**Hand-over note after the customer visit: six-axis industrial robot arm with a coating gauge**

The customer makes coating-inspection systems and sells them through dealers to paint shops. They need a floor-mounted, jointed six-axis robot arm that carries a terahertz thickness gauge over painted panels. They expect to sell 1,000 a year.

**Work**
- Payload is 20 kg, with its centre up to 80 mm ahead of the tool flange and 50 mm off its axis.
- Reach is at least 1,450 mm from the swivel axis to the wrist centre.
- The three main axes must turn at 170°/s or more, the wrist axes at 360°/s or more.
- The swivel must turn at least 160° each way. A mechanical stop must hold the loaded arm at full speed.
- Repeatability is ±0.1 mm.

**What it must fit**
- Floor plates are already laid: four M16 anchors on a 250 mm square.
- The tool flange follows ISO 9409-1-63.
- The gauge weighs 6 kg. It has a 22 mm bore, 25 mm deep, with a cross hole for one M6 screw.
- The bolted-down base, with its sockets but without their plugs, must stay within 550 x 400 mm.
- Supply is 400 V three-phase, with 3 kW mean power for the arm.

**Site**
- It works after the drying oven, outside the explosive zone, in dust and wiping water: IP54.
- None of the arm's own cables may show. Loose cables drop dirt on the paint.
- Users want a spare signal line of at least 15 cores and 6 bar air at the elbow.

**Dealers**
- Arm and gauge together may weigh 260 kg at most, and must be lifted whole by a hoist.
- A technician must be able to change a motor on site and find every axis's zero without measuring equipment.
- Every axis must hold when power goes. Each must be releasable by hand from the base, to free a trapped person.

The designer's answer:

## What 20 kg asks of each joint

The payload's centre lies 200 mm ahead of the wrist centre (120 to the flange, plus 80) and 50 mm off the axis. That is a lever of 206 mm. I estimate the links, with their drives, at 23 kg (lower arm), 26 kg (elbow), 16 kg (forearm) and 4.5 kg (wrist).

- Bend and roll: 20 × 9.81 × 0.206, plus 2.5 for the wrist, gives 43 N m.
- Elbow, forearm level: 203 + 39 + 92 + 8 gives about 340 N m.
- Shoulder, arm stretched level: 335 + 69 + 197 + 178 + 76 gives about 855 N m.
- Swivel: no weight to hold, but about 140 kg m² to start and stop.

## Reach, and where the weight sits

I take 670 mm from shoulder to elbow and 835 mm from elbow to wrist centre. The shoulder stands 125 mm ahead of the swivel axis, so the reach is 1,630 mm. The forearm's axis cuts the elbow's.

| Choice | Taken | Alternative | Why it loses |
|---|---|---|---|
| Swivel drive | Motor 102 mm off the axis, gears, hollow reducer | Motor on the axis | A 160 mm motor would block the way of 15 cables and hoses |
| Shoulder drive | Motor on the axis, solid reducer | Offset motor, hollow reducer | Cables can enter from the arm's far side, so the extra gear pair gains nothing |
| Wrist motors | In the forearm, with belts | Behind the elbow, with nested shafts | It saves only 15 N m at the elbow, and the shafts must share the roll unit's 30 mm bore |
| Lower arm | Aluminium | Ductile iron | With the same walls, a 15 kg casting gains 25 kg and the robot passes 260 kg |

## Six drives against their loads

Rated output is motor torque × ratio × 0.8, or less where the reducer or controller sets the limit.

| Axis | At rest, N m | Motor and ratio give | Rated, N m | Speed, °/s |
|---|---|---|---|---|
| Swivel | – | 9.6 × 123 × 0.8 = 945 | 930 | 197 |
| Shoulder | 855 | 9.6 × 153 × 0.8 = 1,175 | 1,170 | 190 |
| Elbow | 340 | 4.8 × 120 × 0.8 = 461 | 450 | 210 |
| Roll | 43 | 2.4 × 50 × 0.8 = 96 | 76 | 410 |
| Bend | 43 | 1.27 × 80 × 0.8 = 81 | 50 | 410 |
| Twist | 10 | 1.27 × 50 × 0.8 = 51 | 33 | 620 |

The first four axes use cycloidal reducers, the last two flat strain wave units. Each link rides on its reducer's own bearings. The roll unit carries 1,160 N m in tilt, so even the elbow's whole peak torque of 1,100 N m stays below that. At the bend axis a 70 x 90 ball bearing in the other prong steadies the wrist.

The lower arm's waist is 121 x 97 mm, with walls of 8 to 9 mm. Less the 60 mm wide window through which the cables are clipped, its section modulus is about 103 cm³. The shoulder's peak of 3,300 N m, taken undiminished, gives about 32 MPa in bending.

## A stop beyond half a turn

A fixed block would cost part of the turn. Instead, a pin at 157 mm radius pushes a dog 21 mm along a straight channel in the base, onto a buffer. Pin and dog nose are 11 and 8 mm in half width, so the pin ends 2 mm past centre: the swivel stops at 180.7° each way.

At 197°/s (3.44 rad/s) the stretched arm carries about 830 J. Each buffer is a soft steel cup that folds over 25 mm at a calculated 33 to 44 kN. With friction in the channel it takes at least 920 J and is then replaced. The drive's peak torque brings only 2,400 / 0.157 = 15 kN, which the cup holds unharmed.

## Fifteen lines through the joints

The whole bundle fits a 46 mm round and rises through a 52 mm tube in the swivel. The four cables of the swivel and shoulder motors leave the turret at its rear and run outside to their plugs. The lines for the outer arm climb a covered riser and enter the lower arm on the shoulder axis. Ten pass the elbow in a 23 mm round through a 30 mm bore, and four go on through the roll axis's 23 mm bore. Foam bushes grip the bundle, so that a joint's twist ends in them.

The spare 17-core line and the air hose end at the elbow. Steel tubes with shaft seals keep the grease of swivel and elbow out of the cable way. At the shoulder a 7 mm cast wall does so.

## Pieces and how they are made

At 1,000 a year, sand moulds suit the large hollow links, since their closed rooms need cores. Seats get 3 mm of stock and are milled.

| Pieces | Material | Process |
|---|---|---|
| Base, turret | Ductile iron | Sand cast, milled |
| Lower arm, elbow housing, forearm, wrist body, side covers | Aluminium A356 | Sand cast, milled |
| Elbow cover, riser cover, arm cap | ABS | Injection moulded |
| Gears and pinions of swivel and elbow | 16MnCr5 | Turned, hobbed, case hardened |
| Shafts, tool flange, steel centre tubes | C45 | Turned |
| Roll motor housing, roll hub, wrist cap, tool adapter; trunnion | 6061-T6; 7075-T6 | Turned |
| Stop dog; stop pin | 42CrMo4 | Investment cast; turned; both hardened |
| Buffers | S235 | Turned, left soft |
| Roll tube, shoulder bush; stator liner | Acetal; phenolic laminate | Turned |
| Plates, lids, harness clamps | Steel, aluminium | Laser cut; clamps also bent |
| Gaskets | NBR, foam | Die cut |
| Sponge bushes | Foam | Laser cut |
| Brake and battery board | FR4 | Etched, populated |

Motors with brakes and absolute encoders, reducers, belts, pulleys, mitre gears, bearings, seals and connectors are bought.

## Building it, and opening it again

1. The base goes on an open stand. Stop and swivel reducer go in, then the turret is lowered on and screwed from below.
2. The lower arm receives both its reducers on the bench and is hoisted to the turret's cheek.
3. The elbow housing follows, with the roll drive already in its nose, then forearm and wrist.
4. Wrist motors and belts go in from the sides. Slots of 4 mm travel tension the belts.
5. The harness, made up with its motor plugs on, is drawn in. Split glands let the plugs through the turret wall.

A rod through the turntable into the base marks the swivel's zero; paired notches mark the other five. Six buttons behind a key switch on the rear plate release the brakes. Their 24 V come from the cabinet. On mains alone a power failure would leave a trapped person held, so a 24 V battery of 7 A h, with its charger, must go into the cabinet and feed the release line directly. The supply laid down with the model has none yet. The line carries at most 5 A, so even half the charge would last 3.5 / 5 h, or 42 minutes.

## Check against the brief

| Target | Verdict |
|---|---|
| 20 kg payload | Holding torque met on every axis, with least margin at bend: 43 of 50 N m. Full acceleration and the tilt on the twist unit's bearing are to be tested |
| Reach 1,450 mm | Met: 1,630 mm |
| 170 and 360°/s | Met: slowest are 190 and 410°/s |
| Swivel ±160° | Met: ±180° |
| Stop at full speed | Missed by the sum: 830 + 150 = 980 J, where a weak cup takes 920 J (point 1 below). To be tested; the folding force is only calculated, and at 44 kN the cast post behind a cup reaches about 250 MPa |
| ±0.1 mm | To be tested |
| Anchors, flange, gauge bore | Met: 250 mm square, ISO 9409-1-63, 22 mm spigot with one M6 |
| 550 x 400 mm base | Met: about 495 x 336 mm |
| 400 V, 3 kW mean | Voltage met; mean power to be tested on a real cycle |
| IP54 | To be tested |
| Arm's cables hidden | Missed at the turret: four cables run outside, at its rear, to the swivel and shoulder motors. Met from the shoulder on (point 2 below) |
| 15 cores and air at the elbow | Met: 17 cores, 6 bar |
| 260 kg | Estimated at 236 kg with the gauge, but without the wider base and hood named below. These must stay within the other 24 kg; their weight is to be worked out |
| Hoisting | Threads for three eye bolts; balance to be tested, with the hood of point 2 taken off |
| Motor change, zero marks | Marks met; motor change to be tested. The roll motor needs the forearm off |
| Holding and release | Every motor has a brake; its hold under full load is to be tested. Release from the base met while the cabinet gives 24 V; missed in a full power failure until the cabinet gets the battery described above |
| Volume | 1,000 a year suits the processes; not costed |

Weak spots:

- If the swivel motor still pushes at peak torque in a crash, it adds 2,400 × 25 / 157 = 380 J. The cup cannot take that as well, and the dog then meets the channel's end.
- The 830 J leave out the swivel motor's rotor and the gears. I estimate another 150 J there, which a cup at the low end of its folding force cannot take either.
- At 44 kN the stop slows the arm at 44,000 × 0.157 / 140 = 49 rad/s², leaving out the channel's friction, which adds to this, and the rotor's inertia, which takes from it. I estimate that this bends the roll unit with 2,400 N m, slightly more than the 2,300 N m that it allows in an emergency stop.
- Only the swivel has a hard stop; the controller ends the other ranges.
- With the brake of shoulder or elbow released, or its motor taken out, the arm falls under its own weight and can crush whoever is below. It must first be slung or propped; a sign beside the buttons must say so, and is still missing from the model.
- Lifting the stretched arm at full speed takes 855 × 3.3 = 2.8 kW before losses, so it is a short-time load for the 3 kW motor.
- Bending the wrist also turns the twist train, which the controller must correct.
- The cables' life in torsion is untested, and must be tried over each joint's full range before release. The gauge's own lead is not routed inside the arm.

## What comes next

Neither point is in the model that follows yet, and both hold up its release, as do the cabinet's battery and the warning sign, which are still missing too.

1. Longer, softer buffers must take arm, rotor and pushing motor together, at a force that the roll unit and the cast posts bear. Force and stroke are to be worked out, then tried in a crash; the base's box grows wider, but only behind the anchors, whose screws are reached from above.
2. A hood on the turret must enclose the four outside cables up to their plugs, and come off for a motor change and for hoisting, since two sling legs pass through its place. Its clearance from the arm and the motors' heat under it are to be checked.

design.py (build123d, millimetres) builds the pieces and their assembly, and ends with product, the parts list, where each made piece names the folder of its shop programs. Part 1 of 5:

FILE: design.py
"""Six-axis industrial robot arm, 20 kg class, with a terahertz gauge head."""

import functools
import math
from collections import namedtuple

from build123d import *


# ---------------------------------------------------------------- skeleton
SHOULDER_X, SHOULDER_Z = -125, 505
LOWER_ARM, FOREARM, FLANGE = 670, 835, 120  # shoulder to elbow, elbow to wrist centre, wrist centre to tool face
LEAN, RISE = 47.5, 15.5  # lower arm back from upright, forearm above level
ARM = Pos(SHOULDER_X, 0, SHOULDER_Z) * Rot(0, LEAN, 0)  # z runs up the lower arm
ELBOW = ARM * Pos(0, 0, LOWER_ARM) * Rot(0, RISE - LEAN, 0)  # the forearm runs along -x
WRIST = ELBOW * Pos(-FOREARM, 0, 0)

# ---------------------------------------------------------------- shop standards
DRAFT, STOCK, LEAD_IN, FILLET, CUTTER = 1.2, 3, 0.5, 4, 20
BACKLASH = 0.08  # comes off each gear's teeth
PLAY = 0.03  # comes off every spigot; its seat is H7
TIGHT = 0.02  # goes on every pressed shaft
BEARING_FIT = 0.01  # on a bearing's shaft, as k5; half of it off its seat, as K6
Thread = namedtuple("Thread", "pitch clear head key")
METRIC = {3: Thread(0.5, 3.4, 5.5, 2.5), 4: Thread(0.7, 4.5, 7, 3), 5: Thread(0.8, 5.5, 8.5, 4), 6: Thread(1, 6.6, 10, 5),
          8: Thread(1.25, 9, 13, 6), 10: Thread(1.5, 11, 16, 8), 12: Thread(1.75, 13.5, 18, 10), 16: Thread(2, 17.5, 24, 14)}
Gland = namedtuple("Gland", "d flats seat height cable")  # split, so that a cable goes through the wall with its plug on
POWER_GLAND, ENCODER_GLAND, GLAND_PITCH, GLAND_L = Gland(32, 36, 42, 24, 11), Gland(20, 23, 27, 21, 6), 1.5, 10
FITTING_D, FITTING_PITCH, FITTING_L = 12, 1, 16
GREASE_D, GREASE_PITCH = 8, 1
NOTCH_D = 3  # zero marks: an axis is at zero when the notches of its two links stand in line
Bolts = namedtuple("Bolts", "size circle angles")
Holes = namedtuple("Holes", "kind spots d depth fine", defaults=[0])  # kind: through, blind, sunk, notch, reamed, tapped, tapped through; fine: the pitch of a fine thread
Seat = namedtuple("Seat", "face d depth")  # a bore below a machined face
Turned = namedtuple("Turned", "start outside inside")  # steps along z: (diameter, up to z) or, for a cone, (diameter, diameter, up to z)
Gear = namedtuple("Gear", "module teeth start end")
WAYS = {"+X": (1, 0, 0), "-X": (-1, 0, 0), "+Y": (0, 1, 0), "-Y": (0, -1, 0), "+Z": (0, 0, 1), "-Z": (0, 0, -1)}
UP, DOWN = (Align.CENTER, Align.CENTER, Align.MIN), (Align.CENTER, Align.CENTER, Align.MAX)
FLIP = Rot(180, 0, 0)


def facing(way, x=0, y=0, z=0):
    """A place whose own z points that way."""
    return Location(Plane((x, y, z), x_dir=(0, 1, 0) if "X" in way else (1, 0, 0), z_dir=WAYS[way]))


def radial(face, radius, angle, z):
    """A place on a round face that looks outward."""
    return face * Rot(0, 0, angle) * facing("+X", radius, 0, z)


def spaced(count, start=0):
    return [start + k * 360 / count for k in range(count)]


def polar(radius, angle):
    return radius * math.cos(math.radians(angle)), radius * math.sin(math.radians(angle))


def ring(face, bolts):
    return [face * Pos(*polar(bolts.circle / 2, a)) for a in bolts.angles]


def grid(face, points):
    return [face * Pos(*point) for point in points]


def corners(x, y):
    return [(x, y), (-x, y), (-x, -y), (x, -y)]


def tapped(face, bolts, depth, kind="tapped"):
    return Holes(kind, ring(face, bolts), bolts.size, depth)


def passing(face, bolts, depth):
    return Holes("through", ring(face, bolts), METRIC[bolts.size].clear, depth)


def sunk(face, bolts, depth):
    return Holes("sunk", ring(face, bolts), METRIC[bolts.size].head + 1, depth)


def grease_ways(name, spots, depth):
    """A spot face, a short fine thread and the way on into the gearing."""
    return {f"{name}_seat": Holes("sunk", [spot * Pos(0, 0, 9) for spot in spots], 14, 9), name: Holes("tapped", spots, GREASE_D, 10, GREASE_PITCH),
            f"{name}_way": Holes("through", spots, GREASE_D - GREASE_PITCH, depth)}


def grease_outlet(name, spot, depth):
    """A plugged way out. It lies beyond the gearing, so that new grease drives the old through the whole reducer."""
    return {name: Holes("tapped", [spot], GREASE_D, 10, GREASE_PITCH), f"{name}_way": Holes("through", [spot], GREASE_D - GREASE_PITCH, depth)}


def notch(spot, length):
    return Holes("notch", [spot], NOTCH_D, length)


def dowel_holes(name, face, dowels):
    """A casting's reamed hole for the diamond pin, and its clearance hole for the guide dowel. Its face looks at the carrier's, so the two angles change places."""
    (guide, pin), depth = ring(face, dowels), dowels.length - dowels.pressed + 1
    return {f"{name}_pin": Holes("reamed", [pin], dowels.size, depth), f"{name}_guide": Holes("sunk", [guide], METRIC[dowels.size].clear, depth)}


# ---------------------------------------------------------------- bought drives
# Reducers: z = 0 is the back of the case's flange, the output looks up.
Reducer = namedtuple("Reducer", "flange thick body back front output face case_bolts output_bolts dowels", defaults=[None])
# The pilot centres a casting on its carrier. At the first angle a diamond pin clocks it; at the second a round dowel, loose in its hole, only guides it before a seal meets its shaft.
Dowels = namedtuple("Dowels", "size circle angles length pressed")
DIAMOND_LAND, DIAMOND_RELIEF, DIAMOND_LEAD = {6: 1, 10: 2.5}, 30, 2  # lands as DIN 6321 C; the lands look along the bolt circle, so the pin is free toward the pilot
Input = namedtuple("Input", "d bore pilot bolts")
CRANK_GAPS = [a + b for a in (60, 180, 300) for b in (-22, 0, 22)]  # carrier screws stand between the three cranks
SWIVEL_UNIT = Reducer(282, 26, 246, 22, 70, 236, 78, Bolts(8, 264, spaced(24, 7.5)), Bolts(12, 204, CRANK_GAPS), Dowels(10, 204, (71, 289), 30, 12))
SHOULDER_UNIT = Reducer(244, 18, 200, 22, 42, 184, 50, Bolts(10, 222, spaced(16)), Bolts(12, 160, spaced(8, 22.5)), Dowels(10, 160, spaced(2, 90), 30, 12))
ELBOW_UNIT = Reducer(190, 12, 156, 26, 21, 146, 26, Bolts(8, 173, spaced(12, 15)), Bolts(8, 124, CRANK_GAPS), Dowels(6, 124, (71, 289), 24, 10))
ROLL_UNIT = Reducer(142, 22, 116, 23, 27, 100, 30, Bolts(5, 132, spaced(12)), Bolts(6, 80, spaced(12)))
WRIST_UNIT = Reducer(93, 8, 70, 11, 15, 44, 19, Bolts(4, 84, spaced(16, 11.25)), Bolts(5, 29, spaced(6)))
BEND_UNIT = WRIST_UNIT._replace(output_bolts=Bolts(5, 35, spaced(10, 18)))  # more screws, as they clamp cast aluminium
SWIVEL_INPUT = Input(110, 66, 82, Bolts(6, 96, spaced(6)))
ELBOW_INPUT = Input(68, 38, 48, Bolts(4, 58, spaced(6)))
ROLL_INPUT = Input(54, 30, 35, Bolts(3, 45, spaced(6)))
SWIVEL_RATIO, SHOULDER_RATIO, ELBOW_RATIO, ROLL_RATIO, BEND_RATIO, TWIST_RATIO = 30, 153, 60, 50, 80, 50
PILOT = 3  # depth of the inputs' centring recesses
WRIST_STUB, WRIST_STEP, WRIST_TAIL = 13, 8, 56  # end of the input shaft; length of the case's spigot; diameter behind that
SHAFT_D, FLAT = 12, 0.5  # every shaft in the wrist; the flat that drives the roll brake's disc
SWIVEL_STEP_D, SWIVEL_STEP_Z = 250, 39
JACKING_HOLES = Bolts(7, SHOULDER_UNIT.case_bolts.circle, [a + b for a in (11.25, 191.25) for b in (-22.5, 22.5)])
ELBOW_HEADS = 9  # the elbow carrier's screws are sunk so deep
SWIVEL_BORE, ELBOW_BORE, TUBE_SEAT = 62, 37, 11  # the carriers' H7 bores for the centre tubes, and their length
PLANETS_T = 3.5  # the shoulder unit's spur stage
INPUT_GEAR_D, INPUT_HUB_D, INPUT_HUB_L, DRAW_BOLT, DRAW_BOLT_L, DRAW_BOLT_SUNK = 30, 44, 38, 8, 80, 10  # the shoulder's input gear is drawn tight onto its motor's shaft

# Servomotors: z = 0 is the mounting face, the shaft looks up.
Servo = namedtuple("Servo", "side plate length cap cap_length spigot bolts shaft reach key plug")
Key = namedtuple("Key", "width proud length end")  # DIN 6885 A; end: from the end of the shaft
Plug = namedtuple("Plug", "thread pitch grip d length")
BIG_MOTOR = Servo(160, 22, 130, 74, 45, 130, Bolts(10, 175, spaced(4, 45)), 24, 50, Key(8, 3, 28, 5), Plug(23, 1, 8, 27, 54))
ELBOW_MOTOR = Servo(100, 12, 145, 60, 30, 80, Bolts(8, 115, spaced(4, 45)), 19, 40, Key(6, 2.5, 28, 5), Plug(17, 1, 8, 22, 47))
WRIST_MOTOR = Servo(60, 7, 96, 44, 24, 50, Bolts(5, 70, spaced(4, 45)), SHAFT_D, 18, Key(4, 1.5, 10, 1), Plug(12, 1, 5, 17, 40))
ENCODER_PLUG, WRIST_KEY = Plug(12, 1, 5, 15, 35), WRIST_MOTOR.key
SPIGOT = 3  # height of the motors' spigots
Ring = namedtuple("Ring", "bore d width")  # bearings and seals
SWIVEL_SEAL, ELBOW_SEAL, FLANGE_SEAL, CROSS_SEAL = Ring(80, 100, 10), Ring(45, 62, 8), Ring(55, 72, 8), Ring(SHAFT_D, 20, 5)
SWIVEL_TUBE_SEAL, ELBOW_TUBE_SEAL = Ring(60, 75, 8), Ring(35, 42, 4)  # they sit in the wheels and run on the centre tubes
SEAL_LEAD = {SWIVEL_SEAL: (75.5, 8), ELBOW_SEAL: (41.5, 6), FLANGE_SEAL: (51, 6), SWIVEL_TUBE_SEAL: (56, 7), ELBOW_TUBE_SEAL: (32.5, 5)}  # tip and length of the cone that opens each lip, to ISO 6194
ROLL_BEARING, WRIST_BEARING, CROSS_BEARING, PINION_BEARING = Ring(35, 47, 7), Ring(70, 90, 10), Ring(SHAFT_D, 24, 6), Ring(12, 16, 10)
O_RINGS = {SWIVEL_UNIT.output: (180, 3), SHOULDER_UNIT.output: (125, 3), ELBOW_UNIT.output: (108, 2), BIG_MOTOR.spigot: (132, 2), ELBOW_MOTOR.spigot: (84, 2),
           SHOULDER_UNIT.body: (203, 2), ROLL_UNIT.body: (118, 1.5), WRIST_UNIT.body: (73, 1.5), SWIVEL_BORE: (66, 2), ELBOW_BORE: (40, 1.5)}  # bore and cord, by the spigot that each one seals
SQUEEZE = 0.8  # what is left of a rubber seal's height
GASKET_T, FOAM_T, FOAM_W = 1, 3, 4
SEATED = GASKET_T * SQUEEZE
STOP_D, STOP_H = 9, 2  # pads round the screws of a moulded cover: its foam gasket is squeezed by a third

# ---------------------------------------------------------------- base
BASE_R, BASE_H, BASE_WALL = 146, 107, 10
BOX_X, BOX_W, BOX_H, BOX_CORNER = 302, 200, 134, 22
BLOCK_X, BLOCK_L, BLOCK_W, BLOCK_H, BLOCK_FOOT = 254, 54, 120, 159, BOX_H - 6
FOOT_R, FOOT_W, FOOT_T, FOOT_RAMP, FOOT_CORNER = 204, 104, 15, 50, 32
ANCHORS, ANCHOR_D, ANCHOR_SEAT, FOOT_PIN_D, FOOT_PIN_GAP = 250, 18, 30, 10, 28
WINDOW_W, WINDOW_H, WINDOW_Z = 136, 104, 67
PANEL_W, PANEL_H, PANEL_T = 160, 128, 4
FLOOR_D, FLOOR_T, FLOOR_BOLTS = 272, 2, Bolts(5, 256, spaced(8, 22.5))
FLOOR_RECESS = 8
FRONT_PAD_X, FRONT_PAD_W, FRONT_PAD_H, FRONT_PAD_HOLES = -150, 44, 18, [(12, 0), (-12, 0)]
# The stop pin pushes a dog along a channel in the base, onto a buffer just past each end of the swivel's range. The dog runs straight, so its nose stays in the pin's path.
# A buffer is a steel cup that folds at 33 to 44 kN; with the channel's friction it takes 920 J or more in its stroke, and is then changed. The stretched arm brings 830 J
# at full speed with its rated load. At the end of that stroke the dog meets the end of its channel
CHANNEL_X, CHANNEL_W, CHANNEL_Z, CHANNEL_R, DECK_T = 217, 24, 124, 8, 10
DOG_L, DOG_PLAY, DOG_TRAVEL, DOG_TOP, DOG_FILLET = 72, 0.3, 21, BLOCK_H - 0.5, 10
DOG_TIP, DOG_LOW, DOG_THIN, DOG_THICK, DOG_FLARE = 141, 137, 16, 22, (161, 167)  # its nose is thin where the pin meets it, thick where it meets the buffers
BUFFER_D, BUFFER_WALL, BUFFER_L, BUFFER_FLOOR, BUFFER_STROKE, BUFFER_X, BUFFER_Z, BUFFER_SINK = 20, 2, 42, 5, 25, 179, 147, 11.4
POST_Y, POST_T, POST_W, POST_TOP, POST_FOOT = DOG_THICK / 2 + DOG_TRAVEL + BUFFER_L, 18, 42, 157, BOX_H + 2  # a cast post backs each buffer
CHANNEL, CHANNEL_L = facing("+Z", CHANNEL_X, 0, CHANNEL_Z), DOG_L + 2 * (DOG_TRAVEL + BUFFER_STROKE)
BUFFERS = [facing(way, BUFFER_X, side * POST_Y, BUFFER_Z) for way, side in (("-Y", 1), ("+Y", -1))]
POST_FACES = [facing("+Z", BUFFER_X, side * (POST_Y - CHANNEL_R), POST_FOOT) for side in (1, -1)]
BUFFER_HOLES = Holes("through", [spot * Pos(0, 0, -POST_T) * FLIP for spot in BUFFERS], METRIC[5].clear, POST_T)
BLOCK_TOP, KEEPER_ENDS, KEEPER_W, KEEPER_T, KEEPER_SCREWS = facing("+Z", BLOCK_X, 0, BLOCK_H), (-44, -4), 56, 3, [(-14, 18), (-14, -18)]  # a plate keeps the dog in its channel
MASTER_AT, MASTER_D = polar(150, 24), 8  # the swivel is at zero when a rod drops through the turntable into the base
EARTH_BOSS = facing("+X", BOX_X - 25, -61, 29)
BASE_TOP, BASE_FLOOR, BASE_REAR = facing("+Z", z=BASE_H), facing("-Z", z=FLOOR_RECESS), facing("+X", BOX_X, 0, WINDOW_Z)
PANEL_SCREWS = [*corners(74, 58), (0, 58), (0, -58)]
OUTLET_Z = -10  # under the swivel reducer's flange
BASE_OUTLET = radial(BASE_TOP, BASE_R - 2.5, 180, OUTLET_Z)
ANCHOR_SPOTS = corners(ANCHORS / 2, ANCHORS / 2)
FOOT_PINS = [Rot(0, 0, a) * Pos(ANCHORS / math.sqrt(2), side * FOOT_PIN_GAP) * FLIP for a in spaced(4, 45) for side in (1, -1)]
BASE_SEATS = dict(reducer=Seat(BASE_TOP, SWIVEL_UNIT.body, 26), floor=Seat(facing("-Z"), FLOOR_D + 1, FLOOR_RECESS))
BASE_HOLES = dict(
    reducer=tapped(BASE_TOP, SWIVEL_UNIT.case_bolts, 16),
    anchor_seats=Holes("sunk", grid(facing("+Z", z=FOOT_RAMP), ANCHOR_SPOTS), ANCHOR_SEAT, FOOT_RAMP - FOOT_T + 2),
    anchors=Holes("through", grid(facing("-Z"), ANCHOR_SPOTS), ANCHOR_D, FOOT_T),
    pins=Holes("reamed", FOOT_PINS, FOOT_PIN_D, 22),
    floor=tapped(BASE_FLOOR, FLOOR_BOLTS, 10),
    panel=Holes("tapped", grid(BASE_REAR, PANEL_SCREWS), 5, 10),
    keeper=Holes("tapped", grid(BLOCK_TOP, KEEPER_SCREWS), 5, 10),
    master_seat=Holes("sunk", [BASE_TOP * Pos(*MASTER_AT, 20)], 14, 20),
    master=Holes("reamed", [BASE_TOP * Pos(*MASTER_AT)], MASTER_D, 12),
    front_pad=Holes("tapped", grid(facing("-X", FRONT_PAD_X, 0, 11), FRONT_PAD_HOLES), 4, 8),
    earth_seat=Holes("sunk", [EARTH_BOSS * Pos(0, 0, STOCK)], 11, STOCK),
    earth=Holes("tapped", [EARTH_BOSS], 5, 10),
    eyes=Holes("tapped", grid(BLOCK_TOP, [(0, 45), (0, -45)]), 12, 21),  # DIN 580 eye bolts, for the two long legs of the lifting sling
    **grease_outlet("outlet", BASE_OUTLET, 25))

# ---------------------------------------------------------------- turret
CARRIER_Z = BASE_H + SWIVEL_UNIT.face
TABLE_R, TABLE_LOW, TABLE_TOP, TABLE_EDGE = 172, 183, 243, 6
SKIRT_LOW, SKIRT_R, SKIRT_HALF, SKIRT_PROUD = 160, 149, 36, 3
PIN_X, PIN_D, PIN_L, PIN_SHANK = -157, 22, 23, 35  # its free and its pressed length
CHEEK_R, CHEEK_NEAR, CHEEK_FAR, CHEEK_FOOT, CHEEK_REAR, CHEEK_SLOPE = 119, -45, 44, -161, -24, 27
RECESS_R, RECESS_Y = 111, -12
SWIVEL_PINION, SWIVEL_WHEEL = Gear(2, 20, 201, 222), Gear(2, 82, 202, 221)
MOTOR_ANGLE, MOTOR_Z = -42, 305
MOTOR_X, MOTOR_Y = polar(SWIVEL_PINION.module * (SWIVEL_PINION.teeth + SWIVEL_WHEEL.teeth) / 2, MOTOR_ANGLE)
PAD_T, PEDESTAL_X, PEDESTAL_Y = 20, 116, -110
GUSSET = [(0, 240), (-113, 240), (-113, 318), (-78, 412), (0, 412)]  # y, z
DUCT = [(-140, 246), (52, 246), (52, 346), (-78, 346)]  # x, z
DUCT_ROOM = [(-72, 262), (34, 262), (34, 330), (-50, 330)]
DUCT_START, DUCT_END, DECK_Z, GUTTER_Z = 19, 178, 226, 228
PORT_X, PORT_Z, PORT_SIDE, PORT_Y, PORT_D = -110, 300, 60, -52, 38
DUCT_SCREWS = [(-62, 338), (42, 338), (42, 254), (-20, 254), (-84, 256)]
TURRET_JOINT = facing("+Z", z=CARRIER_Z) * Rot(0, 0, MOTOR_ANGLE) * FLIP
MOTOR_PAD = facing("+Z", MOTOR_X, MOTOR_Y, MOTOR_Z)
PINION_FOOT = facing("+Z", MOTOR_X, MOTOR_Y, SWIVEL_PINION.start - 1)  # a needle bearing carries the pinion's far end
CROWN = facing("+Z", -120, 10, 644)
SLOPE_BOSS, SLOPE_BOSS_R, SLOPE_BOSS_L = Pos(-93, 135, 325) * Rot(0, 29, 0), 6, 35  # lies along the duct's slope
RECESS = facing("-Y", SHOULDER_X, RECESS_Y, SHOULDER_Z)
PORT = facing("-Y", PORT_X, PORT_Y, PORT_Z)
RISER = facing("-Y", 0, DUCT_END, 0)  # its x and y are the robot's x and z
TAG, TAG_SIZE, TAG_SCREWS = facing("+Z", -72, -92, 247), (56, 66, 3), [(0, 24), (0, -24)]
GLANDS = {gland: [facing("+X", 48, y, z) for y in (104, 150)] for gland, z in ((POWER_GLAND, 312), (ENCODER_GLAND, 277))}
CHEEK_PILOT = 4
TURRET_NIPPLES = [facing("+X", PEDESTAL_X - 1, MOTOR_Y, 262), facing("+X", SHOULDER_X + CHEEK_R - 2, 22, SHOULDER_Z)]
TURRET_SEATS = dict(
    carrier=Seat(TURRET_JOINT * Pos(0, 0, 4), SWIVEL_UNIT.output, 4),
    seal=Seat(facing("-Z", z=DECK_Z), SWIVEL_SEAL.d, SWIVEL_SEAL.width),
    swivel_motor=Seat(MOTOR_PAD, BIG_MOTOR.spigot, SPIGOT + 2),
    pinion=Seat(PINION_FOOT, PINION_BEARING.d, PINION_BEARING.width),
    shoulder_motor=Seat(RECESS, BIG_MOTOR.spigot, SPIGOT + 2),
    shoulder=Seat(facing("+Y", SHOULDER_X, CHEEK_FAR, SHOULDER_Z), SHOULDER_UNIT.output, CHEEK_PILOT),
    port=Seat(PORT, PORT_D, 8))
TURRET_HOLES = dict(
    carrier=tapped(TURRET_JOINT, SWIVEL_UNIT.output_bolts, 23),
    **dowel_holes("swivel", TURRET_JOINT, SWIVEL_UNIT.dowels),
    pin=Holes("reamed", [facing("-Z", PIN_X, 0, SKIRT_LOW)], PIN_D, PIN_SHANK),
    master=Holes("reamed", [facing("-Z", *MASTER_AT, GUTTER_Z - 1)], MASTER_D, 22),
    pinion_foot=Holes("sunk", [PINION_FOOT * Pos(0, 0, STOCK)], 48, STOCK),
    eye_seat=Holes("sunk", [CROWN * Pos(0, 0, STOCK)], 36, STOCK),
    eye=Holes("tapped", [CROWN], 16, 27),  # DIN 580 eye bolt, over the folded robot's centre of mass
    slope_boss=Holes("tapped", [SLOPE_BOSS], 4, 8),
    **dowel_holes("shoulder", TURRET_SEATS["shoulder"].face * Pos(0, 0, -CHEEK_PILOT), SHOULDER_UNIT.dowels),
    zero=notch(TURRET_SEATS["shoulder"].face * Pos(CHEEK_R - 0.5, 0), 6),
    fixture=Holes("through", [facing("-Z", *polar(r, a), GUTTER_Z - 1) for r, a in ((150, 12), (150, 35), (150, 60), (138, 210), (150, 264))], 9, 20),  # to clamp it for milling
    swivel_motor=tapped(MOTOR_PAD, BIG_MOTOR.bolts, 16),
    tag=Holes("tapped", grid(TAG, TAG_SCREWS), 4, 7),
    shoulder_motor=tapped(RECESS, BIG_MOTOR.bolts, 16),
    shoulder_heads=sunk(RECESS, SHOULDER_UNIT.output_bolts, 16),
    shoulder=passing(RECESS, SHOULDER_UNIT.output_bolts, CHEEK_FAR - RECESS_Y),
    port=Holes("tapped", grid(PORT, corners(24, 24)), 5, 8),
    riser=Holes("tapped", [spot * FLIP for spot in grid(RISER, DUCT_SCREWS)], 5, 12),
    **{f"M{gland.d}_gland_seats": Holes("sunk", [spot * Pos(0, 0, 5) for spot in spots], gland.seat, 5) for gland, spots in GLANDS.items()},
    **{f"M{gland.d}_glands": Holes("tapped through", spots, gland.d, 17, GLAND_PITCH) for gland, spots in GLANDS.items()},
    **grease_ways("swivel_inlet", TURRET_NIPPLES[:1], 14), **grease_ways("shoulder_inlet", TURRET_NIPPLES[1:], 64))

# ---------------------------------------------------------------- lower arm
HUB_R, HEAD_R, ARM_WALL = 128, 112, 8
# along the arm: back and front from its middle, inner face, outer face, radius of the outer edges
ARM_ROWS = [(0, HUB_R, HUB_R, 76, 152, 12), (50, 119, 119, 76, 152, 12), (100, 100, 100, 76, 154, 13), (160, 77, 77, 80, 165, 15), (230, 63, 63, 88, 181, 17), (310, 62, 59, 92, 189, 18),
            (410, 74, 66, 91, 189, 18), (480, 89, 74, 88, 170, 18), (550, 105, 86, 88, 160, 18), (620, 111, 105, 88, 158, 18), (LOWER_ARM, HEAD_R, HEAD_R, 88, 158, 18)]
ARM_EDGE, HEAD_RING_Y = 7, 80
SHOULDER_SEAT_Y = CHEEK_FAR - CHEEK_PILOT + SHOULDER_UNIT.face
ELBOW_SEAT_Y = 100
BUSH_D, BUSH_SEAT, V_RING_L = 66, 16, 7
BUSH_Y, CAP_Y, CAP_D, CAP_OPENING = DUCT_END - V_RING_L, 161, 208, 176
POCKET_Y, BULKHEAD = SHOULDER_SEAT_Y + SHOULDER_UNIT.back + 3, 7  # a cast wall shuts the shoulder's gears and grease off from the cable way
GUARD_Y, GUARD_T, GUARD_BOLTS = ELBOW_SEAT_Y + ELBOW_UNIT.back + 2, 2, Bolts(4, 166, spaced(3, 30))  # a fixed disc keeps the harness off the elbow's carrier
LID, LID_L, LID_R, LID_T, LID_WINDOW = facing("+Y", 0, 190, 310) * Rot(0, 0, -90), 100, 43, 4, 30  # its x runs up the arm; the harness is clipped to it
LID_SCREWS, LID_CLIPS = [(-37, 0), (LID_L + 37, 0), *[(LID_L / 2 + x, y) for x, y in corners(32, 37)]], [(15, 0), (LID_L - 15, 0)]
ARM_EARTH = facing("+Y", 0, 112, 360)
CAP_BOLTS = Bolts(5, 195, spaced(6))
ARM_LUGS, LUG_ARC = [(170, 204, 34, 34, 58), (500, 556, 86, 8, 78)], 171  # from, to, back, front, face; the upper one is rounded about the elbow
LUG_SPOTS = [facing("-Y", (back - front) / 2, y - 1, (a + b) / 2) for a, b, back, front, y in ARM_LUGS]
LUG_BACKS = [facing("+Y", spot.position.X, y, spot.position.Z) for spot, y in zip(LUG_SPOTS, (173, 162))]
SHOULDER_SEAT, ELBOW_SEAT = facing("-Y", y=SHOULDER_SEAT_Y), facing("-Y", 0, ELBOW_SEAT_Y, LOWER_ARM)
CAP_FACE = facing("+Y", 0, CAP_Y, LOWER_ARM)
GUARD, ELBOW_PORT = facing("+Y", 0, GUARD_Y, LOWER_ARM), (30, -16)  # angle and height of the elbow reducer's grease port
ARM_OUTLETS = [radial(SHOULDER_SEAT, HUB_R - 0.5, -33.75, 1 - SHOULDER_UNIT.back), radial(ELBOW_SEAT, HEAD_R - 0.5, *ELBOW_PORT)]
ARM_SEATS = dict(
    shoulder_flange=Seat(facing("-Y", y=70), SHOULDER_UNIT.flange + 1, SHOULDER_SEAT_Y - 70),
    shoulder=Seat(SHOULDER_SEAT, SHOULDER_UNIT.body, POCKET_Y - SHOULDER_SEAT_Y),
    elbow_flange=Seat(facing("-Y", 0, 74, LOWER_ARM), ELBOW_UNIT.flange + 2, ELBOW_SEAT_Y - 74),
    elbow=Seat(ELBOW_SEAT, ELBOW_UNIT.body, GUARD_Y - ELBOW_SEAT_Y + 1),
    guard=Seat(CAP_FACE, CAP_OPENING, CAP_Y - GUARD_Y),
    bush=Seat(facing("+Y", y=BUSH_Y), BUSH_D, BUSH_SEAT))
ARM_HOLES = dict(
    shoulder=tapped(SHOULDER_SEAT, SHOULDER_UNIT.case_bolts, 20),
    elbow=tapped(ELBOW_SEAT, ELBOW_UNIT.case_bolts, 16),
    lugs=Holes("tapped through", LUG_SPOTS, 8, 42),  # threads for a dress pack on both sides, plugged until they are needed
    lug_backs=Holes("tapped through", LUG_BACKS, 8, 14),
    cap=tapped(CAP_FACE, CAP_BOLTS, 9),
    guard=tapped(GUARD, GUARD_BOLTS, 8),
    lid=Holes("tapped", grid(LID, LID_SCREWS), 5, 9),
    earth_seat=Holes("sunk", [ARM_EARTH * Pos(0, 0, STOCK)], 11, STOCK),
    earth=Holes("tapped", [ARM_EARTH], 5, 9),
    shoulder_zero=notch(facing("-Y", HUB_R - 0.5, ARM_ROWS[0][3]), 16),
    elbow_zero=notch(facing("-Y", 0, HEAD_RING_Y, LOWER_ARM + HEAD_R - 4.5), 6),
    **grease_outlet("shoulder_outlet", ARM_OUTLETS[0], 30), **grease_outlet("elbow_outlet", ARM_OUTLETS[1], 36))

# ---------------------------------------------------------------- elbow
DRUM_R, DRUM_SLANT, DRUM_DROP, DRUM_WALL, DRUM_MOUTH = 126, 18, 22, 8, 107
DRUM = Pos(61, -53, -DRUM_DROP) * Rot(0, 0, DRUM_SLANT) * facing("-Y")
DRUM_BOLTS = Bolts(5, 234, sorted(a for k in (15, 38, 70) for a in (k, 180 - k, 180 + k, 360 - k)))
BOSS_R, BOSS_Y, ELBOW_FLOOR = 106, 77, 42
NOSE_R, NOSE_X, NECK_X, NECK_R = 75, -148, -110, 72
ELBOW_CARRIER_Y = ELBOW_SEAT_Y - ELBOW_UNIT.face
ELBOW_PINION, ELBOW_WHEEL = Gear(1.5, 32, 51, 66), Gear(1.5, 64, 52, 66)
ELBOW_MOTOR_X = ELBOW_PINION.module * (ELBOW_PINION.teeth + ELBOW_WHEEL.teeth) / 2
ELBOW_PAD = facing("-Y", ELBOW_MOTOR_X, ELBOW_PINION.end - ELBOW_MOTOR.reach, 0)
ELBOW_JOINT, ROLL_SEAT_X = facing("+Y", y=ELBOW_CARRIER_Y), -121
ROLL_SEAT = facing("-X", ROLL_SEAT_X)
SIDE_BOSS, SIDE_BOSS_R, TOP_BOSS = facing("-X", -100, -84, -4), 11, (-20, -48, 90)
USER_PAD, USER_PORTS = DRUM * facing("+X", DRUM_R + 3, 0, -44), [(12, 0), (-12, 0)]
ELBOW_NIPPLE = facing("+Z", -20, 60, 101)
ELBOW_SEATS = dict(
    carrier=Seat(facing("+Y", y=BOSS_Y), ELBOW_UNIT.output, BOSS_Y - ELBOW_CARRIER_Y),
    seal=Seat(facing("+Y", y=ELBOW_FLOOR + ELBOW_SEAL.width), ELBOW_SEAL.d, ELBOW_SEAL.width + 1),
    motor=Seat(ELBOW_PAD, ELBOW_MOTOR.spigot, SPIGOT + 1),
    roll_flange=Seat(facing("-X", NOSE_X), ROLL_UNIT.flange + 1, ROLL_SEAT_X - NOSE_X),
    roll=Seat(ROLL_SEAT, ROLL_UNIT.body, ROLL_UNIT.back + 13))
ELBOW_HOLES = dict(
    carrier=tapped(ELBOW_JOINT, ELBOW_UNIT.output_bolts, 19),
    **dowel_holes("elbow", ELBOW_JOINT, ELBOW_UNIT.dowels),
    elbow_zero=notch(facing("+Y", 0, BOSS_Y, BOSS_R - 0.5), 6),
    roll_zero=notch(facing("-X", NOSE_X, -NOSE_R), 6),
    fixture=Holes("through", ring(ELBOW_JOINT, ELBOW_UNIT.output_bolts)[2:7:4], 6.8, 44),  # two of them run on, to clamp it for milling
    boss_seat=Holes("sunk", [SIDE_BOSS * Pos(0, 0, 11)], 16, 11),
    motor=tapped(ELBOW_PAD, ELBOW_MOTOR.bolts, 16),
    roll=tapped(ROLL_SEAT, ROLL_UNIT.case_bolts, 15),
    boss=Holes("tapped", [SIDE_BOSS], 8, 12),
    user=Holes("tapped through", grid(USER_PAD, USER_PORTS), FITTING_D, 16, FITTING_PITCH),
    cover=tapped(DRUM, DRUM_BOLTS, 10),
    **grease_ways("inlet", [ELBOW_NIPPLE], 55))
DOME_H, DOME_EDGE, DOME_TAPER, DOME_CROWN, SHELL, SHELL_FOOT = 124, 52, 5, 4, 3, 4
SHELL_ROOT, RIB_EDGE, SCREW_SEAT_ROOT = SHELL / 2, 3.5, 0.5  # radii where the cover's walls meet, round its ribs' tips and beside its screw heads
SLOT_WALL = 2.5  # thinner than the shell, so that no lump forms where the two meet
GASKET_SET_BACK = 1  # the drum's gasket keeps inside the cover's rim, clear of the gate's scar
SLOT_W, SLOT_PITCH, SLOT_LENGTHS = 11, 28, (136, 165, 180, 180, 165, 136)
SLOT_DEPTH = 10  # the slots have floors, which keep dust and splashes from the roll drive

# the roll drive, along its own z from the reducer's seat toward the wrist
ROLL_BACK = -ROLL_UNIT.back
ROLL_INPUT_Z, ROTOR_FLANGE = ROLL_BACK + 4, 4  # the input's face lies sunk in the unit
STATOR_D, STATOR_BORE, STATOR_Z, STACK, WINDING, WINDING_D, ROTOR_BORE = 85, 63, -52, 23, 5, 81, 37
WINDING_GAP, WINDING_RELIEF, LINER_BORE = 3, 86.5, 82  # air behind the end turns; the bore round the front ones; an insulating ring round the rear ones, on which the stack stops
ROLL_FLOOR, ROLL_END = STATOR_Z - WINDING - WINDING_GAP, -70  # inside and outside of the motor housing's back
WAVE, WAVE_T, WAVES = Ring(39.2, 46.6, 2.2), 0.6, 3  # the reducer locates the rotor; the rear bearing's outer ring floats on a wave washer, 3.9 high when free
ROLL_BEARING_Z = ROLL_END + WAVE.width
BRAKE_D, BRAKE_L, BRAKE_BORE, BRAKE_FLAT, BRAKE_BOLTS = 72, 18, 34, 15, Bolts(3, 63, spaced(3, 90))
ENCODER_L, ENCODER_BORE, ENCODER_GAP, ENCODER_BOLTS = 9, 33, 1, Bolts(3, 54, spaced(2, 60))  # the gap lies between the turning ring and the brake
ROLL_HOUSING_D, ROLL_HOUSING_TAIL, ROLL_HOUSING_PILOT, ROLL_HOUSING_BOLTS = 92, 80, 90, Bolts(4, 100, spaced(6, 30))
ROLL_HUB_Z, FOREARM_PILOT = 40, 100
FOREARM_BOLTS = Bolts(5, 131, spaced(12, 15))  # they stand close to the tube, and are driven with a ball-ended key

# ---------------------------------------------------------------- forearm and wrist
FORK_R, FORK_L, FORK_Y, FORK_GAP, FORK_TAIL, TAIL_Y = 61, 310, 65, 53, 364, 62
TUBE_R, TUBE_WALL, COLLAR_R, COLLAR_T = 58, 10, 72, 9
COLLAR_X = FOREARM + ROLL_SEAT_X - ROLL_HUB_Z
BEND_RANGE = 145
TRAY_R, TRAY_Y, BAY_Y, BAY_Z, BAY_WINDOW = 48, 58, 50, 52, 32
WINDOW_PAST = 50  # beyond each motor's axis: a motor goes in with its plugs on
BEND_BELT_TEETH, TWIST_BELT_TEETH, PULLEY_TEETH, BELT_PITCH, BELT_W = 114, 144, 24, 5, 9
BEND_MOTOR_X, TWIST_MOTOR_X = [(teeth - PULLEY_TEETH) * BELT_PITCH / 2 for teeth in (BEND_BELT_TEETH, TWIST_BELT_TEETH)]
PULLEY_Y, PULLEY_W = 64, 12
BEND_BOSS_R, BEND_BOSS_Y, BEARING_BOSS_Y, BEND_SEAT_Y = 51, 36.5, 42.5, 52
COVER_H, COVER_BEVEL, COVER_WALL, COVER_LUG = 16, 8, 4, 8
COVER_SCREW_R = 55
COVER_SCREWS = [*[(FORK_L * k / 4, side * COVER_SCREW_R) for side in (1, -1) for k in range(5)],
                *[polar(COVER_SCREW_R, a) for a in (135, 180, 225)], *[(FORK_L + x, y) for x, y in (polar(COVER_SCREW_R, a) for a in (-45, 0, 45))]]
PLATE_D, PLATE_T, PLATE_SCREWS, PLATE_TRAVEL = 94, 5, corners(8, 38), 4
NEAR, FAR = facing("-Y", y=-FORK_Y), facing("+Y", y=FORK_Y)
BEND_PAD, TWIST_PAD = facing("+Y", BEND_MOTOR_X, TRAY_Y), facing("-Y", TWIST_MOTOR_X, -TRAY_Y)
COLLAR = facing("+X", COLLAR_X)
ZERO_LUG, ZERO_LUG_SIZE = facing("-Y", COLLAR_X - 27, -COLLAR_R - 0.5), (26, 22)
ZERO_PLATE, ZERO_PLATE_T, ZERO_SCREWS = (-7, 21, 10), 1.5, [(0, 5), (0, -5)]  # from, to, half width
TAIL_SPOTS = [facing(way, FORK_TAIL + 34, side * (TAIL_Y - 0.5), z) for way, side in (("-Y", -1), ("+Y", 1)) for z in (34, -34)]  # threads for a dress pack
Clip = namedtuple("Clip", "d screw end run arc")  # rubber-lined P-clips: screw and end from the bundle's middle; the rubber's straight run and its way round the loop
ARM_CLIP, FOREARM_CLIP = Clip(22, 16, 22, 8.41, 301), Clip(14, 14, 20, 6.48, 292)
CLIP_W, CLIP_WIDE, CLIP_BAND, CLIP_LINER, CLIP_BEND, CLIP_HOLE, CLIP_LEGS = 12, 14.4, 0.8, 1.5, 1.5, 5.3, 1.8
BAY_CLIP = facing("-Y", FORK_TAIL + 18, BAY_Y) * Rot(0, 0, 90)
BAY_CLIP_HEAD = BAY_CLIP * Pos(FOREARM_CLIP.screw, 0, -7) * FLIP
FOREARM_SEATS = dict(
    hub=Seat(COLLAR, FOREARM_PILOT, 6),
    bearing=Seat(facing("-Y", y=-TRAY_Y), WRIST_BEARING.d - BEARING_FIT / 2, WRIST_BEARING.width + 0.2),
    bend_flange=Seat(facing("+Y", y=TRAY_Y), WRIST_UNIT.flange + 0.4, TRAY_Y - BEND_SEAT_Y + WRIST_UNIT.thick),
    bend=Seat(facing("+Y", y=BEND_SEAT_Y - WRIST_UNIT.thick), WRIST_UNIT.body, 10))
FOREARM_HOLES = dict(
    hub=passing(COLLAR, FOREARM_BOLTS, COLLAR_T),
    zero_plate=Holes("tapped", grid(ZERO_LUG, ZERO_SCREWS), 3, 8),
    bend_zero=notch(NEAR * Pos(0.5 - FORK_R, 0), FORK_Y - FORK_GAP + 1),
    **{f"{side}_tail_seats": Holes("sunk", [spot * Pos(0, 0, 2) for spot in spots], 9, 2) for side, spots in (("near", TAIL_SPOTS[:2]), ("far", TAIL_SPOTS[2:]))},
    near_tail=Holes("tapped", TAIL_SPOTS[:2], 4, 8), far_tail=Holes("tapped", TAIL_SPOTS[2:], 4, 8),
    clip_head=Holes("sunk", [BAY_CLIP_HEAD * Pos(0, 0, 6)], METRIC[5].head + 1, 6),
    clip=Holes("through", [BAY_CLIP_HEAD], METRIC[5].clear, 7),
    near_cover=Holes("tapped", grid(NEAR, COVER_SCREWS), 4, 10),
    far_cover=Holes("tapped", grid(FAR, COVER_SCREWS), 4, 10),
    twist_plate=Holes("tapped through", grid(TWIST_PAD, PLATE_SCREWS), 5, 10),
    bend_plate=Holes("tapped through", grid(BEND_PAD, PLATE_SCREWS), 5, 10),
    bend=tapped(FOREARM_SEATS["bend"].face, WRIST_UNIT.case_bolts, 8, "tapped through"))

WRIST_R, WRIST_NECK_R, WRIST_BARREL_R, WRIST_NEAR, WRIST_FAR = 50, 46, 40, -42, 34.5
TWIST_SEAT_X, WRIST_COLLAR_X = -68, -54
BEND_OUTPUT_Y = BEND_SEAT_Y - WRIST_UNIT.face
TWIST_SEAT, WRIST_SIDE = facing("-X", TWIST_SEAT_X), facing("-Y", y=WRIST_NEAR)
TRUNNION_PILOT, TRUNNION_BOLTS, WRIST_ROOM_Y = 46, Bolts(4, 58, spaced(6, 30)), 27
WRIST_PLUG = facing("+X", WRIST_BARREL_R - 1.5)
WRIST_SEATS = dict(
    twist=Seat(TWIST_SEAT, WRIST_UNIT.body, WRIST_STEP + 1),
    trunnion=Seat(WRIST_SIDE, TRUNNION_PILOT, WRIST_ROOM_Y - WRIST_NEAR),
    bend=Seat(facing("+Y", y=WRIST_FAR), WRIST_UNIT.output, WRIST_FAR - BEND_OUTPUT_Y))
WRIST_HOLES = dict(
    twist=tapped(TWIST_SEAT, WRIST_UNIT.case_bolts, 12),
    zero=notch(facing("-X", TWIST_SEAT_X, 0.5 - WRIST_R), 8),
    datum=Holes("reamed", [facing("-Y", y=WRIST_ROOM_Y)], 12, WRIST_FAR - WRIST_ROOM_Y),  # cut with the trunnion's bore; the reducer's seat is centred on it
    trunnion=tapped(WRIST_SIDE, TRUNNION_BOLTS, 13), **grease_ways("inlet", [WRIST_PLUG], 17),
    bend=passing(facing("+Y", y=BEND_OUTPUT_Y), BEND_UNIT.output_bolts, BEND_OUTPUT_Y - WRIST_ROOM_Y))
MITRE, MITRE_BACK, MITRE_HUB, MITRE_SPIRAL = Gear(2, 20, 14, 20), 37, 30, 35  # teeth from and to, measured from the apex
TOOL_BOLTS, TOOL_PIN, TOOL_D, TOOL_RECESS = Bolts(6, 63, spaced(8)[1:]), 6, 80, 40  # ISO 9409-1-63
TOOL_Z = FLANGE + TWIST_SEAT_X  # tool face, from the twist reducer's seat
CAP_Z, CAP_STEP, ADAPTER_L, ADAPTER_T, ADAPTER_HEADS, HEAD_TILT = 35, 15, 70, 10, 6, 33
CAP_OUTLET = radial(Location(), WRIST_R - 1.5, 0, 21.5)
HEAD_SPIGOT, HEAD_SPIGOT_L, HEAD_SCREW_Z = 22, 24, 10

# ---------------------------------------------------------------- turned pieces
tip_d = lambda gear: gear.module * (gear.teeth + 2)
lead_cone = lambda seal, start: (SEAL_LEAD[seal][0], seal.bore, start + SEAL_LEAD[seal][1])
Tube = namedtuple("Tube", "d bore length flange bolts pilot seal land", defaults=[None] * 3)  # lines a hollow axis; z = 0 is the back of its flange; land: where the seal runs
TUBE_FLANGE, TUBE_HEADS = 5, 2.5  # the screws lie under the flange's face, clear of the harness
SWIVEL_TUBE = Tube(SWIVEL_TUBE_SEAL.bore, 52, 157, 96, Bolts(4, 82, spaced(3)), SWIVEL_BORE, SWIVEL_TUBE_SEAL, SWIVEL_UNIT.back + SWIVEL_UNIT.face)
ELBOW_TUBE = Tube(ELBOW_TUBE_SEAL.bore, 30, 88, 62, Bolts(4, 50, spaced(3)), ELBOW_BORE, ELBOW_TUBE_SEAL, ELBOW_UNIT.back + ELBOW_UNIT.face)
ROLL_TUBE = Tube(27, 23, 143, 56, Bolts(4, 43, spaced(3)))
tube_outside = lambda tube: [(tube.pilot - PLAY, TUBE_SEAT - 3), (tube.pilot - PLAY, tube.d, TUBE_SEAT - 1), (tube.d, tube.length - SEAL_LEAD[tube.seal][1]), (tube.d, SEAL_LEAD[tube.seal][0], tube.length)] if tube.seal else [(tube.d, tube.length)]
SWIVEL_WHEEL_END, ELBOW_WHEEL_END = CARRIER_Z - PILOT + 0.5, ELBOW_CARRIER_Y + PILOT - 0.5  # toward the reducers
SWIVEL_LIP_Z, ELBOW_LIP_Y = SWIVEL_WHEEL_END + SWIVEL_TUBE_SEAL.width, ELBOW_WHEEL_END - ELBOW_TUBE_SEAL.width  # the shoulders behind the tubes' seals
HUB_TOP = ROLL_HUB_Z + 5
TRUNNION_L, CROSS_SEATS, CROSS_SEAL_Z = 20, (-3, 14), 8
CROSS_ENDS, SWIVEL_LAND, ELBOW_LAND, FLANGE_LAND = (-18, 34), 239, 39, WRIST_UNIT.face - 2  # where each shaft ends
RISER_T = 6
BUSH_L = V_RING_L + RISER_T
TURNED = dict(
    swivel_wheel=Turned(SWIVEL_WHEEL_END, [(SWIVEL_INPUT.pilot - PLAY, CARRIER_Z), (SWIVEL_INPUT.d, SWIVEL_WHEEL.start), (tip_d(SWIVEL_WHEEL), SWIVEL_WHEEL.end),
                                           (SWIVEL_SEAL.bore, SWIVEL_LAND - SEAL_LEAD[SWIVEL_SEAL][1]), (SWIVEL_SEAL.bore, SEAL_LEAD[SWIVEL_SEAL][0], SWIVEL_LAND)],
                        [(SWIVEL_TUBE_SEAL.d, SWIVEL_LIP_Z), (SWIVEL_INPUT.bore, SWIVEL_LAND)]),
    swivel_pinion=Turned(SWIVEL_PINION.start - PINION_BEARING.width - 0.5, [(PINION_BEARING.bore - BEARING_FIT, SWIVEL_PINION.start), (tip_d(SWIVEL_PINION), SWIVEL_PINION.end), (34, 248), (46, 294)],
                         [(0, 252), (BIG_MOTOR.shaft, 294)]),
    elbow_wheel=Turned(ELBOW_LAND, [lead_cone(ELBOW_SEAL, ELBOW_LAND), (ELBOW_SEAL.bore, ELBOW_WHEEL.start), (tip_d(ELBOW_WHEEL), ELBOW_WHEEL.end), (ELBOW_INPUT.d, ELBOW_CARRIER_Y),
                                    (ELBOW_INPUT.pilot - PLAY, ELBOW_WHEEL_END)], [(ELBOW_INPUT.bore, ELBOW_LIP_Y), (ELBOW_TUBE_SEAL.d, ELBOW_WHEEL_END)]),
    elbow_pinion=Turned(37, [(38, ELBOW_PINION.start), (tip_d(ELBOW_PINION), ELBOW_PINION.end)], [(ELBOW_MOTOR.shaft, ELBOW_PINION.end)]),
    rotor_shaft=Turned(ROLL_END - BRAKE_L - ENCODER_L, [(ENCODER_BORE - PLAY, ROLL_END - BRAKE_L - ENCODER_GAP), (BRAKE_BORE - PLAY, ROLL_END), (ROLL_BEARING.bore + BEARING_FIT, ROLL_BEARING_Z + ROLL_BEARING.width),
                                                        (ROTOR_BORE - PLAY, STATOR_Z + STACK + 2), (39, ROLL_INPUT_Z - ROTOR_FLANGE), (ROLL_INPUT.d, ROLL_INPUT_Z), (ROLL_INPUT.pilot - PLAY, ROLL_INPUT_Z + PILOT - 0.5)],
                       [(29, ROLL_INPUT_Z + PILOT - 0.5)]),
    roll_motor_housing=Turned(ROLL_END, [(ROLL_HOUSING_TAIL, ROLL_END + 4), (ROLL_HOUSING_TAIL, ROLL_HOUSING_D, ROLL_FLOOR - 1), (ROLL_HOUSING_D, ROLL_BACK - 7), (108, ROLL_BACK), (ROLL_HOUSING_PILOT - PLAY, ROLL_BACK + 2)],
                              [(ROLL_BEARING.d + TIGHT, ROLL_FLOOR), (STATOR_D + 0.05, STATOR_Z + STACK), (STATOR_D + 0.05, WINDING_RELIEF, STATOR_Z + STACK + 1), (WINDING_RELIEF, ROLL_BACK + 2)]),
    stator_liner=Turned(ROLL_FLOOR, [(STATOR_D - 0.1, STATOR_Z)], [(LINER_BORE, STATOR_Z)]),
    roll_hub=Turned(ROLL_UNIT.face - 2, [(2 * COLLAR_R, ROLL_HUB_Z), (FOREARM_PILOT - PLAY, HUB_TOP)], [(ROLL_UNIT.output, ROLL_UNIT.face), (ROLL_TUBE.d + 0.2, HUB_TOP)]),
    wrist_cap=Turned(0.5, [(2 * WRIST_R, CAP_STEP), (2 * WRIST_R - 2, CAP_Z)], [(WRIST_UNIT.flange + 0.4, WRIST_UNIT.thick), (WRIST_UNIT.body, WRIST_UNIT.front + 1), (62, CAP_Z - FLANGE_SEAL.width), (FLANGE_SEAL.d, CAP_Z)]),
    tool_flange=Turned(FLANGE_LAND, [lead_cone(FLANGE_SEAL, FLANGE_LAND), (FLANGE_SEAL.bore, TOOL_Z - 12), (TOOL_D, TOOL_Z)], [(WRIST_UNIT.output, WRIST_UNIT.face), (0, TOOL_Z - 6), (TOOL_RECESS, TOOL_Z)]),
    tool_adapter=Turned(-5, [(TOOL_RECESS - PLAY, 0), (78, ADAPTER_T), (51, 39, 36), (39, 30, ADAPTER_L), (HEAD_SPIGOT - PLAY, ADAPTER_L + HEAD_SPIGOT_L)], []),
    trunnion=Turned(CROSS_SEATS[0], [(TRUNNION_PILOT - PLAY, 0), (WRIST_BEARING.bore + BEARING_FIT, TRUNNION_L - 4), (74, TRUNNION_L)],
                    [(CROSS_BEARING.d - BEARING_FIT / 2, CROSS_SEATS[0] + CROSS_BEARING.width), (18, CROSS_SEAL_Z), (CROSS_SEAL.d, CROSS_SEATS[1]), (CROSS_BEARING.d - BEARING_FIT / 2, TRUNNION_L)]),
    cross_shaft=Turned(CROSS_ENDS[0], [(SHAFT_D - PLAY, MITRE_BACK + WRIST_NEAR), (15, CROSS_SEATS[0]), (SHAFT_D + BEARING_FIT, TRUNNION_L), (SHAFT_D - PLAY, CROSS_ENDS[1])], []),
    stop_pin=Turned(-PIN_SHANK, [(PIN_D + 2 * TIGHT, PIN_L)], []),

    stop_buffer=Turned(0, [(BUFFER_D, BUFFER_L)], [(0, BUFFER_FLOOR), (BUFFER_D - 2 * BUFFER_WALL, BUFFER_L)]),
    # Its nose lines the riser plate's hole, and its shoulder is shut in behind the plate, so it can't work out of its seat.
    shoulder_bush=Turned(-BUSH_SEAT, [(BUSH_D + 4 * TIGHT, V_RING_L - 1), (BUSH_D - 4, BUSH_L)], [(54, BUSH_L - 5), (54, 59, BUSH_L)]),
    **{name: Turned(-TUBE_FLANGE, [(tube.flange, 0), *tube_outside(tube)], [(tube.bore + 6, tube.bore, -1), (tube.bore, tube.length)])
       for name, tube in dict(swivel_tube=SWIVEL_TUBE, elbow_tube=ELBOW_TUBE, roll_tube=ROLL_TUBE).items()})
top, bottom = (lambda z: facing("+Z", z=z)), (lambda z: facing("-Z", z=z))
SWIVEL_SET_Z, SWIVEL_RELIEF_Z, ELBOW_SET_Y, LEAD_HOLE = 276, 257, 44, (-35, 0)
TURNED_HOLES = dict(
    swivel_wheel=[sunk(top(SWIVEL_WHEEL.end), SWIVEL_INPUT.bolts, 7), passing(top(SWIVEL_WHEEL.end), SWIVEL_INPUT.bolts, SWIVEL_WHEEL.end - CARRIER_Z)],
    swivel_pinion=[Holes("tapped through", [facing("+X", 23, 0, SWIVEL_SET_Z)], 6, 11),
                   Holes("through", [facing("+X", 23, 0, SWIVEL_RELIEF_Z)], 10, 13)],  # the slotting tool runs out into it
    elbow_wheel=[sunk(bottom(ELBOW_WHEEL.start), ELBOW_INPUT.bolts, 5), passing(bottom(ELBOW_WHEEL.start), ELBOW_INPUT.bolts, ELBOW_CARRIER_Y - ELBOW_WHEEL.start)],
    elbow_pinion=[Holes("tapped through", [facing("+X", 19, 0, ELBOW_SET_Y)], 5, 8)],
    rotor_shaft=[passing(top(ROLL_INPUT_Z), ROLL_INPUT.bolts, ROTOR_FLANGE)],
    stop_buffer=[Holes("tapped through", [bottom(0)], 5, BUFFER_FLOOR)],
    roll_motor_housing=[passing(bottom(ROLL_BACK - 7), ROLL_HOUSING_BOLTS, 7), tapped(bottom(ROLL_END), BRAKE_BOLTS, ROLL_FLOOR - ROLL_END, "tapped through"),
                        Holes("through", grid(bottom(ROLL_END), [LEAD_HOLE]), 7, ROLL_FLOOR - ROLL_END)],
    roll_hub=[passing(top(HUB_TOP), ROLL_UNIT.output_bolts, HUB_TOP - ROLL_UNIT.face), tapped(top(ROLL_HUB_Z), FOREARM_BOLTS, 12, "tapped through"), tapped(top(HUB_TOP), ROLL_TUBE.bolts, 9)],
    wrist_cap=[passing(top(CAP_Z), WRIST_UNIT.case_bolts, CAP_Z - WRIST_UNIT.thick), notch(top(CAP_Z) * Pos(0, WRIST_R - 1.5), 6), *grease_outlet("outlet", CAP_OUTLET, 19).values()],
    tool_flange=[sunk(top(TOOL_Z - 6), WRIST_UNIT.output_bolts, 16), passing(top(TOOL_Z - 22), WRIST_UNIT.output_bolts, TOOL_Z - 22 - WRIST_UNIT.face), tapped(top(TOOL_Z), TOOL_BOLTS, 12, "tapped through"),
                 Holes("reamed", grid(top(TOOL_Z), [(TOOL_BOLTS.circle / 2, 0)]), TOOL_PIN, 7), notch(top(TOOL_Z) * Pos(0, TOOL_D / 2 - 0.5), 12)],
    tool_adapter=[sunk(top(ADAPTER_T), TOOL_BOLTS, ADAPTER_HEADS), passing(top(ADAPTER_T), TOOL_BOLTS, ADAPTER_T), Holes("through", grid(top(ADAPTER_T), [(TOOL_BOLTS.circle / 2, 0)]), TOOL_PIN + 0.1, ADAPTER_T),
                  Holes("tapped through", [facing("+X", HEAD_SPIGOT / 2, 0, ADAPTER_L + HEAD_SCREW_Z)], 6, HEAD_SPIGOT)],
    trunnion=[sunk(top(TRUNNION_L), TRUNNION_BOLTS, 4.5), passing(top(TRUNNION_L), TRUNNION_BOLTS, TRUNNION_L)],
    **{name: [Holes("sunk", ring(bottom(-TUBE_FLANGE), tube.bolts), 8, TUBE_HEADS), passing(bottom(-TUBE_FLANGE), tube.bolts, TUBE_FLANGE)]
       for name, tube in dict(swivel_tube=SWIVEL_TUBE, elbow_tube=ELBOW_TUBE, roll_tube=ROLL_TUBE).items()})
CROSS_KEYS = [facing("+X", SHAFT_D / 2 + WRIST_KEY.proud - WRIST_KEY.width, 0, end + way * (WRIST_KEY.end + WRIST_KEY.length / 2)) * Rot(0, 0, 90) for end, way in zip(CROSS_ENDS, (1, -1))]  # floors of the keyseats

# ---------------------------------------------------------------- plates and moulded covers
RISER_H, CAP_H, BRIM = 26, 17, 13
RISER_COVER_HOLE = 5.8  # ISO 273 coarse, since the long moulding's shrinkage scatters
RISER_OUTLINE = [(-146, 242), (56, 242), (56, 352), (-42, 572), (-140, 598), (-208, 515), (-166, 398), (-108, 304)], (16, 10, 60, 60, 70, 90, 120, 20)
RISER_COVER = [(-68, 243), (55, 243), (55, 352), (-43, 571), (-140, 597), (-207, 515), (-165, 398)], (24, 24, 60, 60, 70, 90, 120)
RISER_SCREWS = [(4, 249.5), (48.5, 300), (17, 421), (-44.5, 554), (-139, 576.5), (-188.5, 504.5), (-153, 391), (-89, 289)]
RISER_RUN = (-21, 319), (-107, 473)  # the harness's straight run
CLAMP_W, CLAMP_H, CLAMP_T, CLAMP_FOOT, CLAMP_L, CLAMP_SCREWS = 46, 20, 1.5, 16, 16, [(-33, 0), (33, 0)]
RUN_START, RUN_END = [Vector(*point) for point in RISER_RUN]
CLAMPS = [Pos(RUN_START + (RUN_END - RUN_START) * k) * Rot(0, 0, (RUN_END - RUN_START).get_angle(Vector(0, 1))) * FLIP for k in (0.25, 0.8)]
RISER_WINDOW = [(-48, 268), (30, 268), (30, 326), (-48, 326)]
POWER_AT, SIGNAL_AT, USER_AT, AIR_AT, EARTH_AT = (-31, -17), (27, -28), (59, -12), (59, -36), (-50, 24)  # on the connector plate
KEY_AT, KEY_D, KEY_L = (18, 17), 16, 22  # the brake buttons are dead until this switch is held over with its key
Socket = namedtuple("Socket", "at d side pitch screw")
POWER_SOCKET, SIGNAL_SOCKET = Socket(POWER_AT, 63.5, 69.9, 55.6, 4), Socket(SIGNAL_AT, 31.75, 36.5, 29.4, 3)  # MIL-DTL-5015 shell 40, MIL-DTL-38999 shell 19
WASHER_T = 0.6
SOCKET_L, SOCKET_T = 44, 3  # behind the flange, with the cable clamp; the flange
SPONGE_T = 16  # two bushes are squeezed round the harness, so that a joint's twist ends in them
ELBOW_SPONGE, FOREARM_SPONGE = Ring(18, ELBOW_TUBE.bore + 1, SPONGE_T), Ring(13, 2 * (TUBE_R - TUBE_WALL) + 2, SPONGE_T)
ELBOW_SPONGE_Y, FOREARM_SPONGE_X = ELBOW_SEAT_Y + ELBOW_UNIT.back - ELBOW_TUBE.length + 1, FORK_TAIL + 110
BUTTONS = [(x, 38) for x in range(-45, 46, 18)]
BOARD_SIZE, BOARD_Y, BOARD_T, BOARD_HOLES, BOARD_HOLE_D, STANDOFF = (132, 34), 31, 1.6, corners(61, 12), 3.2, 40
BOARD_PLUGS, BOARD_KEY, BOARD_WIRE_Y, CELL_PEGS = [(-40, 6.5), (3, 6.5)], (-9, 13), BOARD_Y - BUTTONS[0][1], [(25, 5.3), (42, 5.3)]
BRAKE_OUTLETS = [(x + 5.25, BOARD_WIRE_Y - 5.45) for x, _ in BUTTONS]  # a plug for each brake's pair


# ================================================================ features
def drill(*patterns):
    """Holes into the part in hand. Threads are plain; their core hole goes three pitches deeper."""
    for holes in patterns:
        with Locations(*[spot * Pos(0, 0, 1) for spot in holes.spots]):
            Cylinder(holes.d / 2, holes.depth + 1 + ("through" in holes.kind), align=DOWN, mode=Mode.SUBTRACT)
            if holes.kind == "tapped":
                pitch = holes.fine or METRIC[holes.d].pitch
                Cylinder((holes.d - pitch) / 2, holes.depth + 1 + 3 * pitch, align=DOWN, mode=Mode.SUBTRACT)


def bore(*seats):
    """Seats into the part in hand, each with its lead-in."""
    for face, d, depth in seats:
        r = d / 2
        section = half_section([(0, STOCK + 1), (r + LEAD_IN, STOCK + 1), (r + LEAD_IN, 0), (r, -LEAD_IN), (r, -depth), (0, -depth)])
        add(face * Solid.revolve(section.face(), 360, Axis.Z), mode=Mode.SUBTRACT)


def spot_face(face, d, height=STOCK + 2):
    """Takes the stock off a round face of the part in hand."""
    with Locations(face):
        Cylinder(d / 2, height, align=UP, mode=Mode.SUBTRACT)


def face_off(face, width, length, height=STOCK + 2, cutter=CUTTER):
    """Takes the stock off a flat face of the part in hand; the corners are the cutter's."""
    extrude(Plane(face) * outline(corners(width / 2, length / 2), cutter / 2), amount=height, dir=Plane(face).z_dir, mode=Mode.SUBTRACT)


def blend(part, radius, *points):
    """Rounds the inside corners of the part in hand that lie nearest the points."""
    fillet([part.edges().sort_by_distance(point)[0] for point in points], radius)


def outline(points, radii=0, plane=Plane.XY):
    """A polygon whose corners are rounded by one radius, or each by its own."""
    with BuildSketch(plane) as sketch:
        clockwise = sum(a[0] * b[1] - a[1] * b[0] for a, b in zip(points, [*points[1:], points[0]])) < 0
        with BuildLine():
            Polyline(*points[::-1 if clockwise else 1], close=True)
        make_face()
        for point, radius in zip(points, radii if isinstance(radii, (list, tuple)) else [radii] * len(points)):
            if radius:
                fillet(sketch.vertices().sort_by_distance((*point, 0))[0], radius)
    return sketch.sketch


def half_section(points, radii=0):
    return outline(points, radii, Plane.XZ)
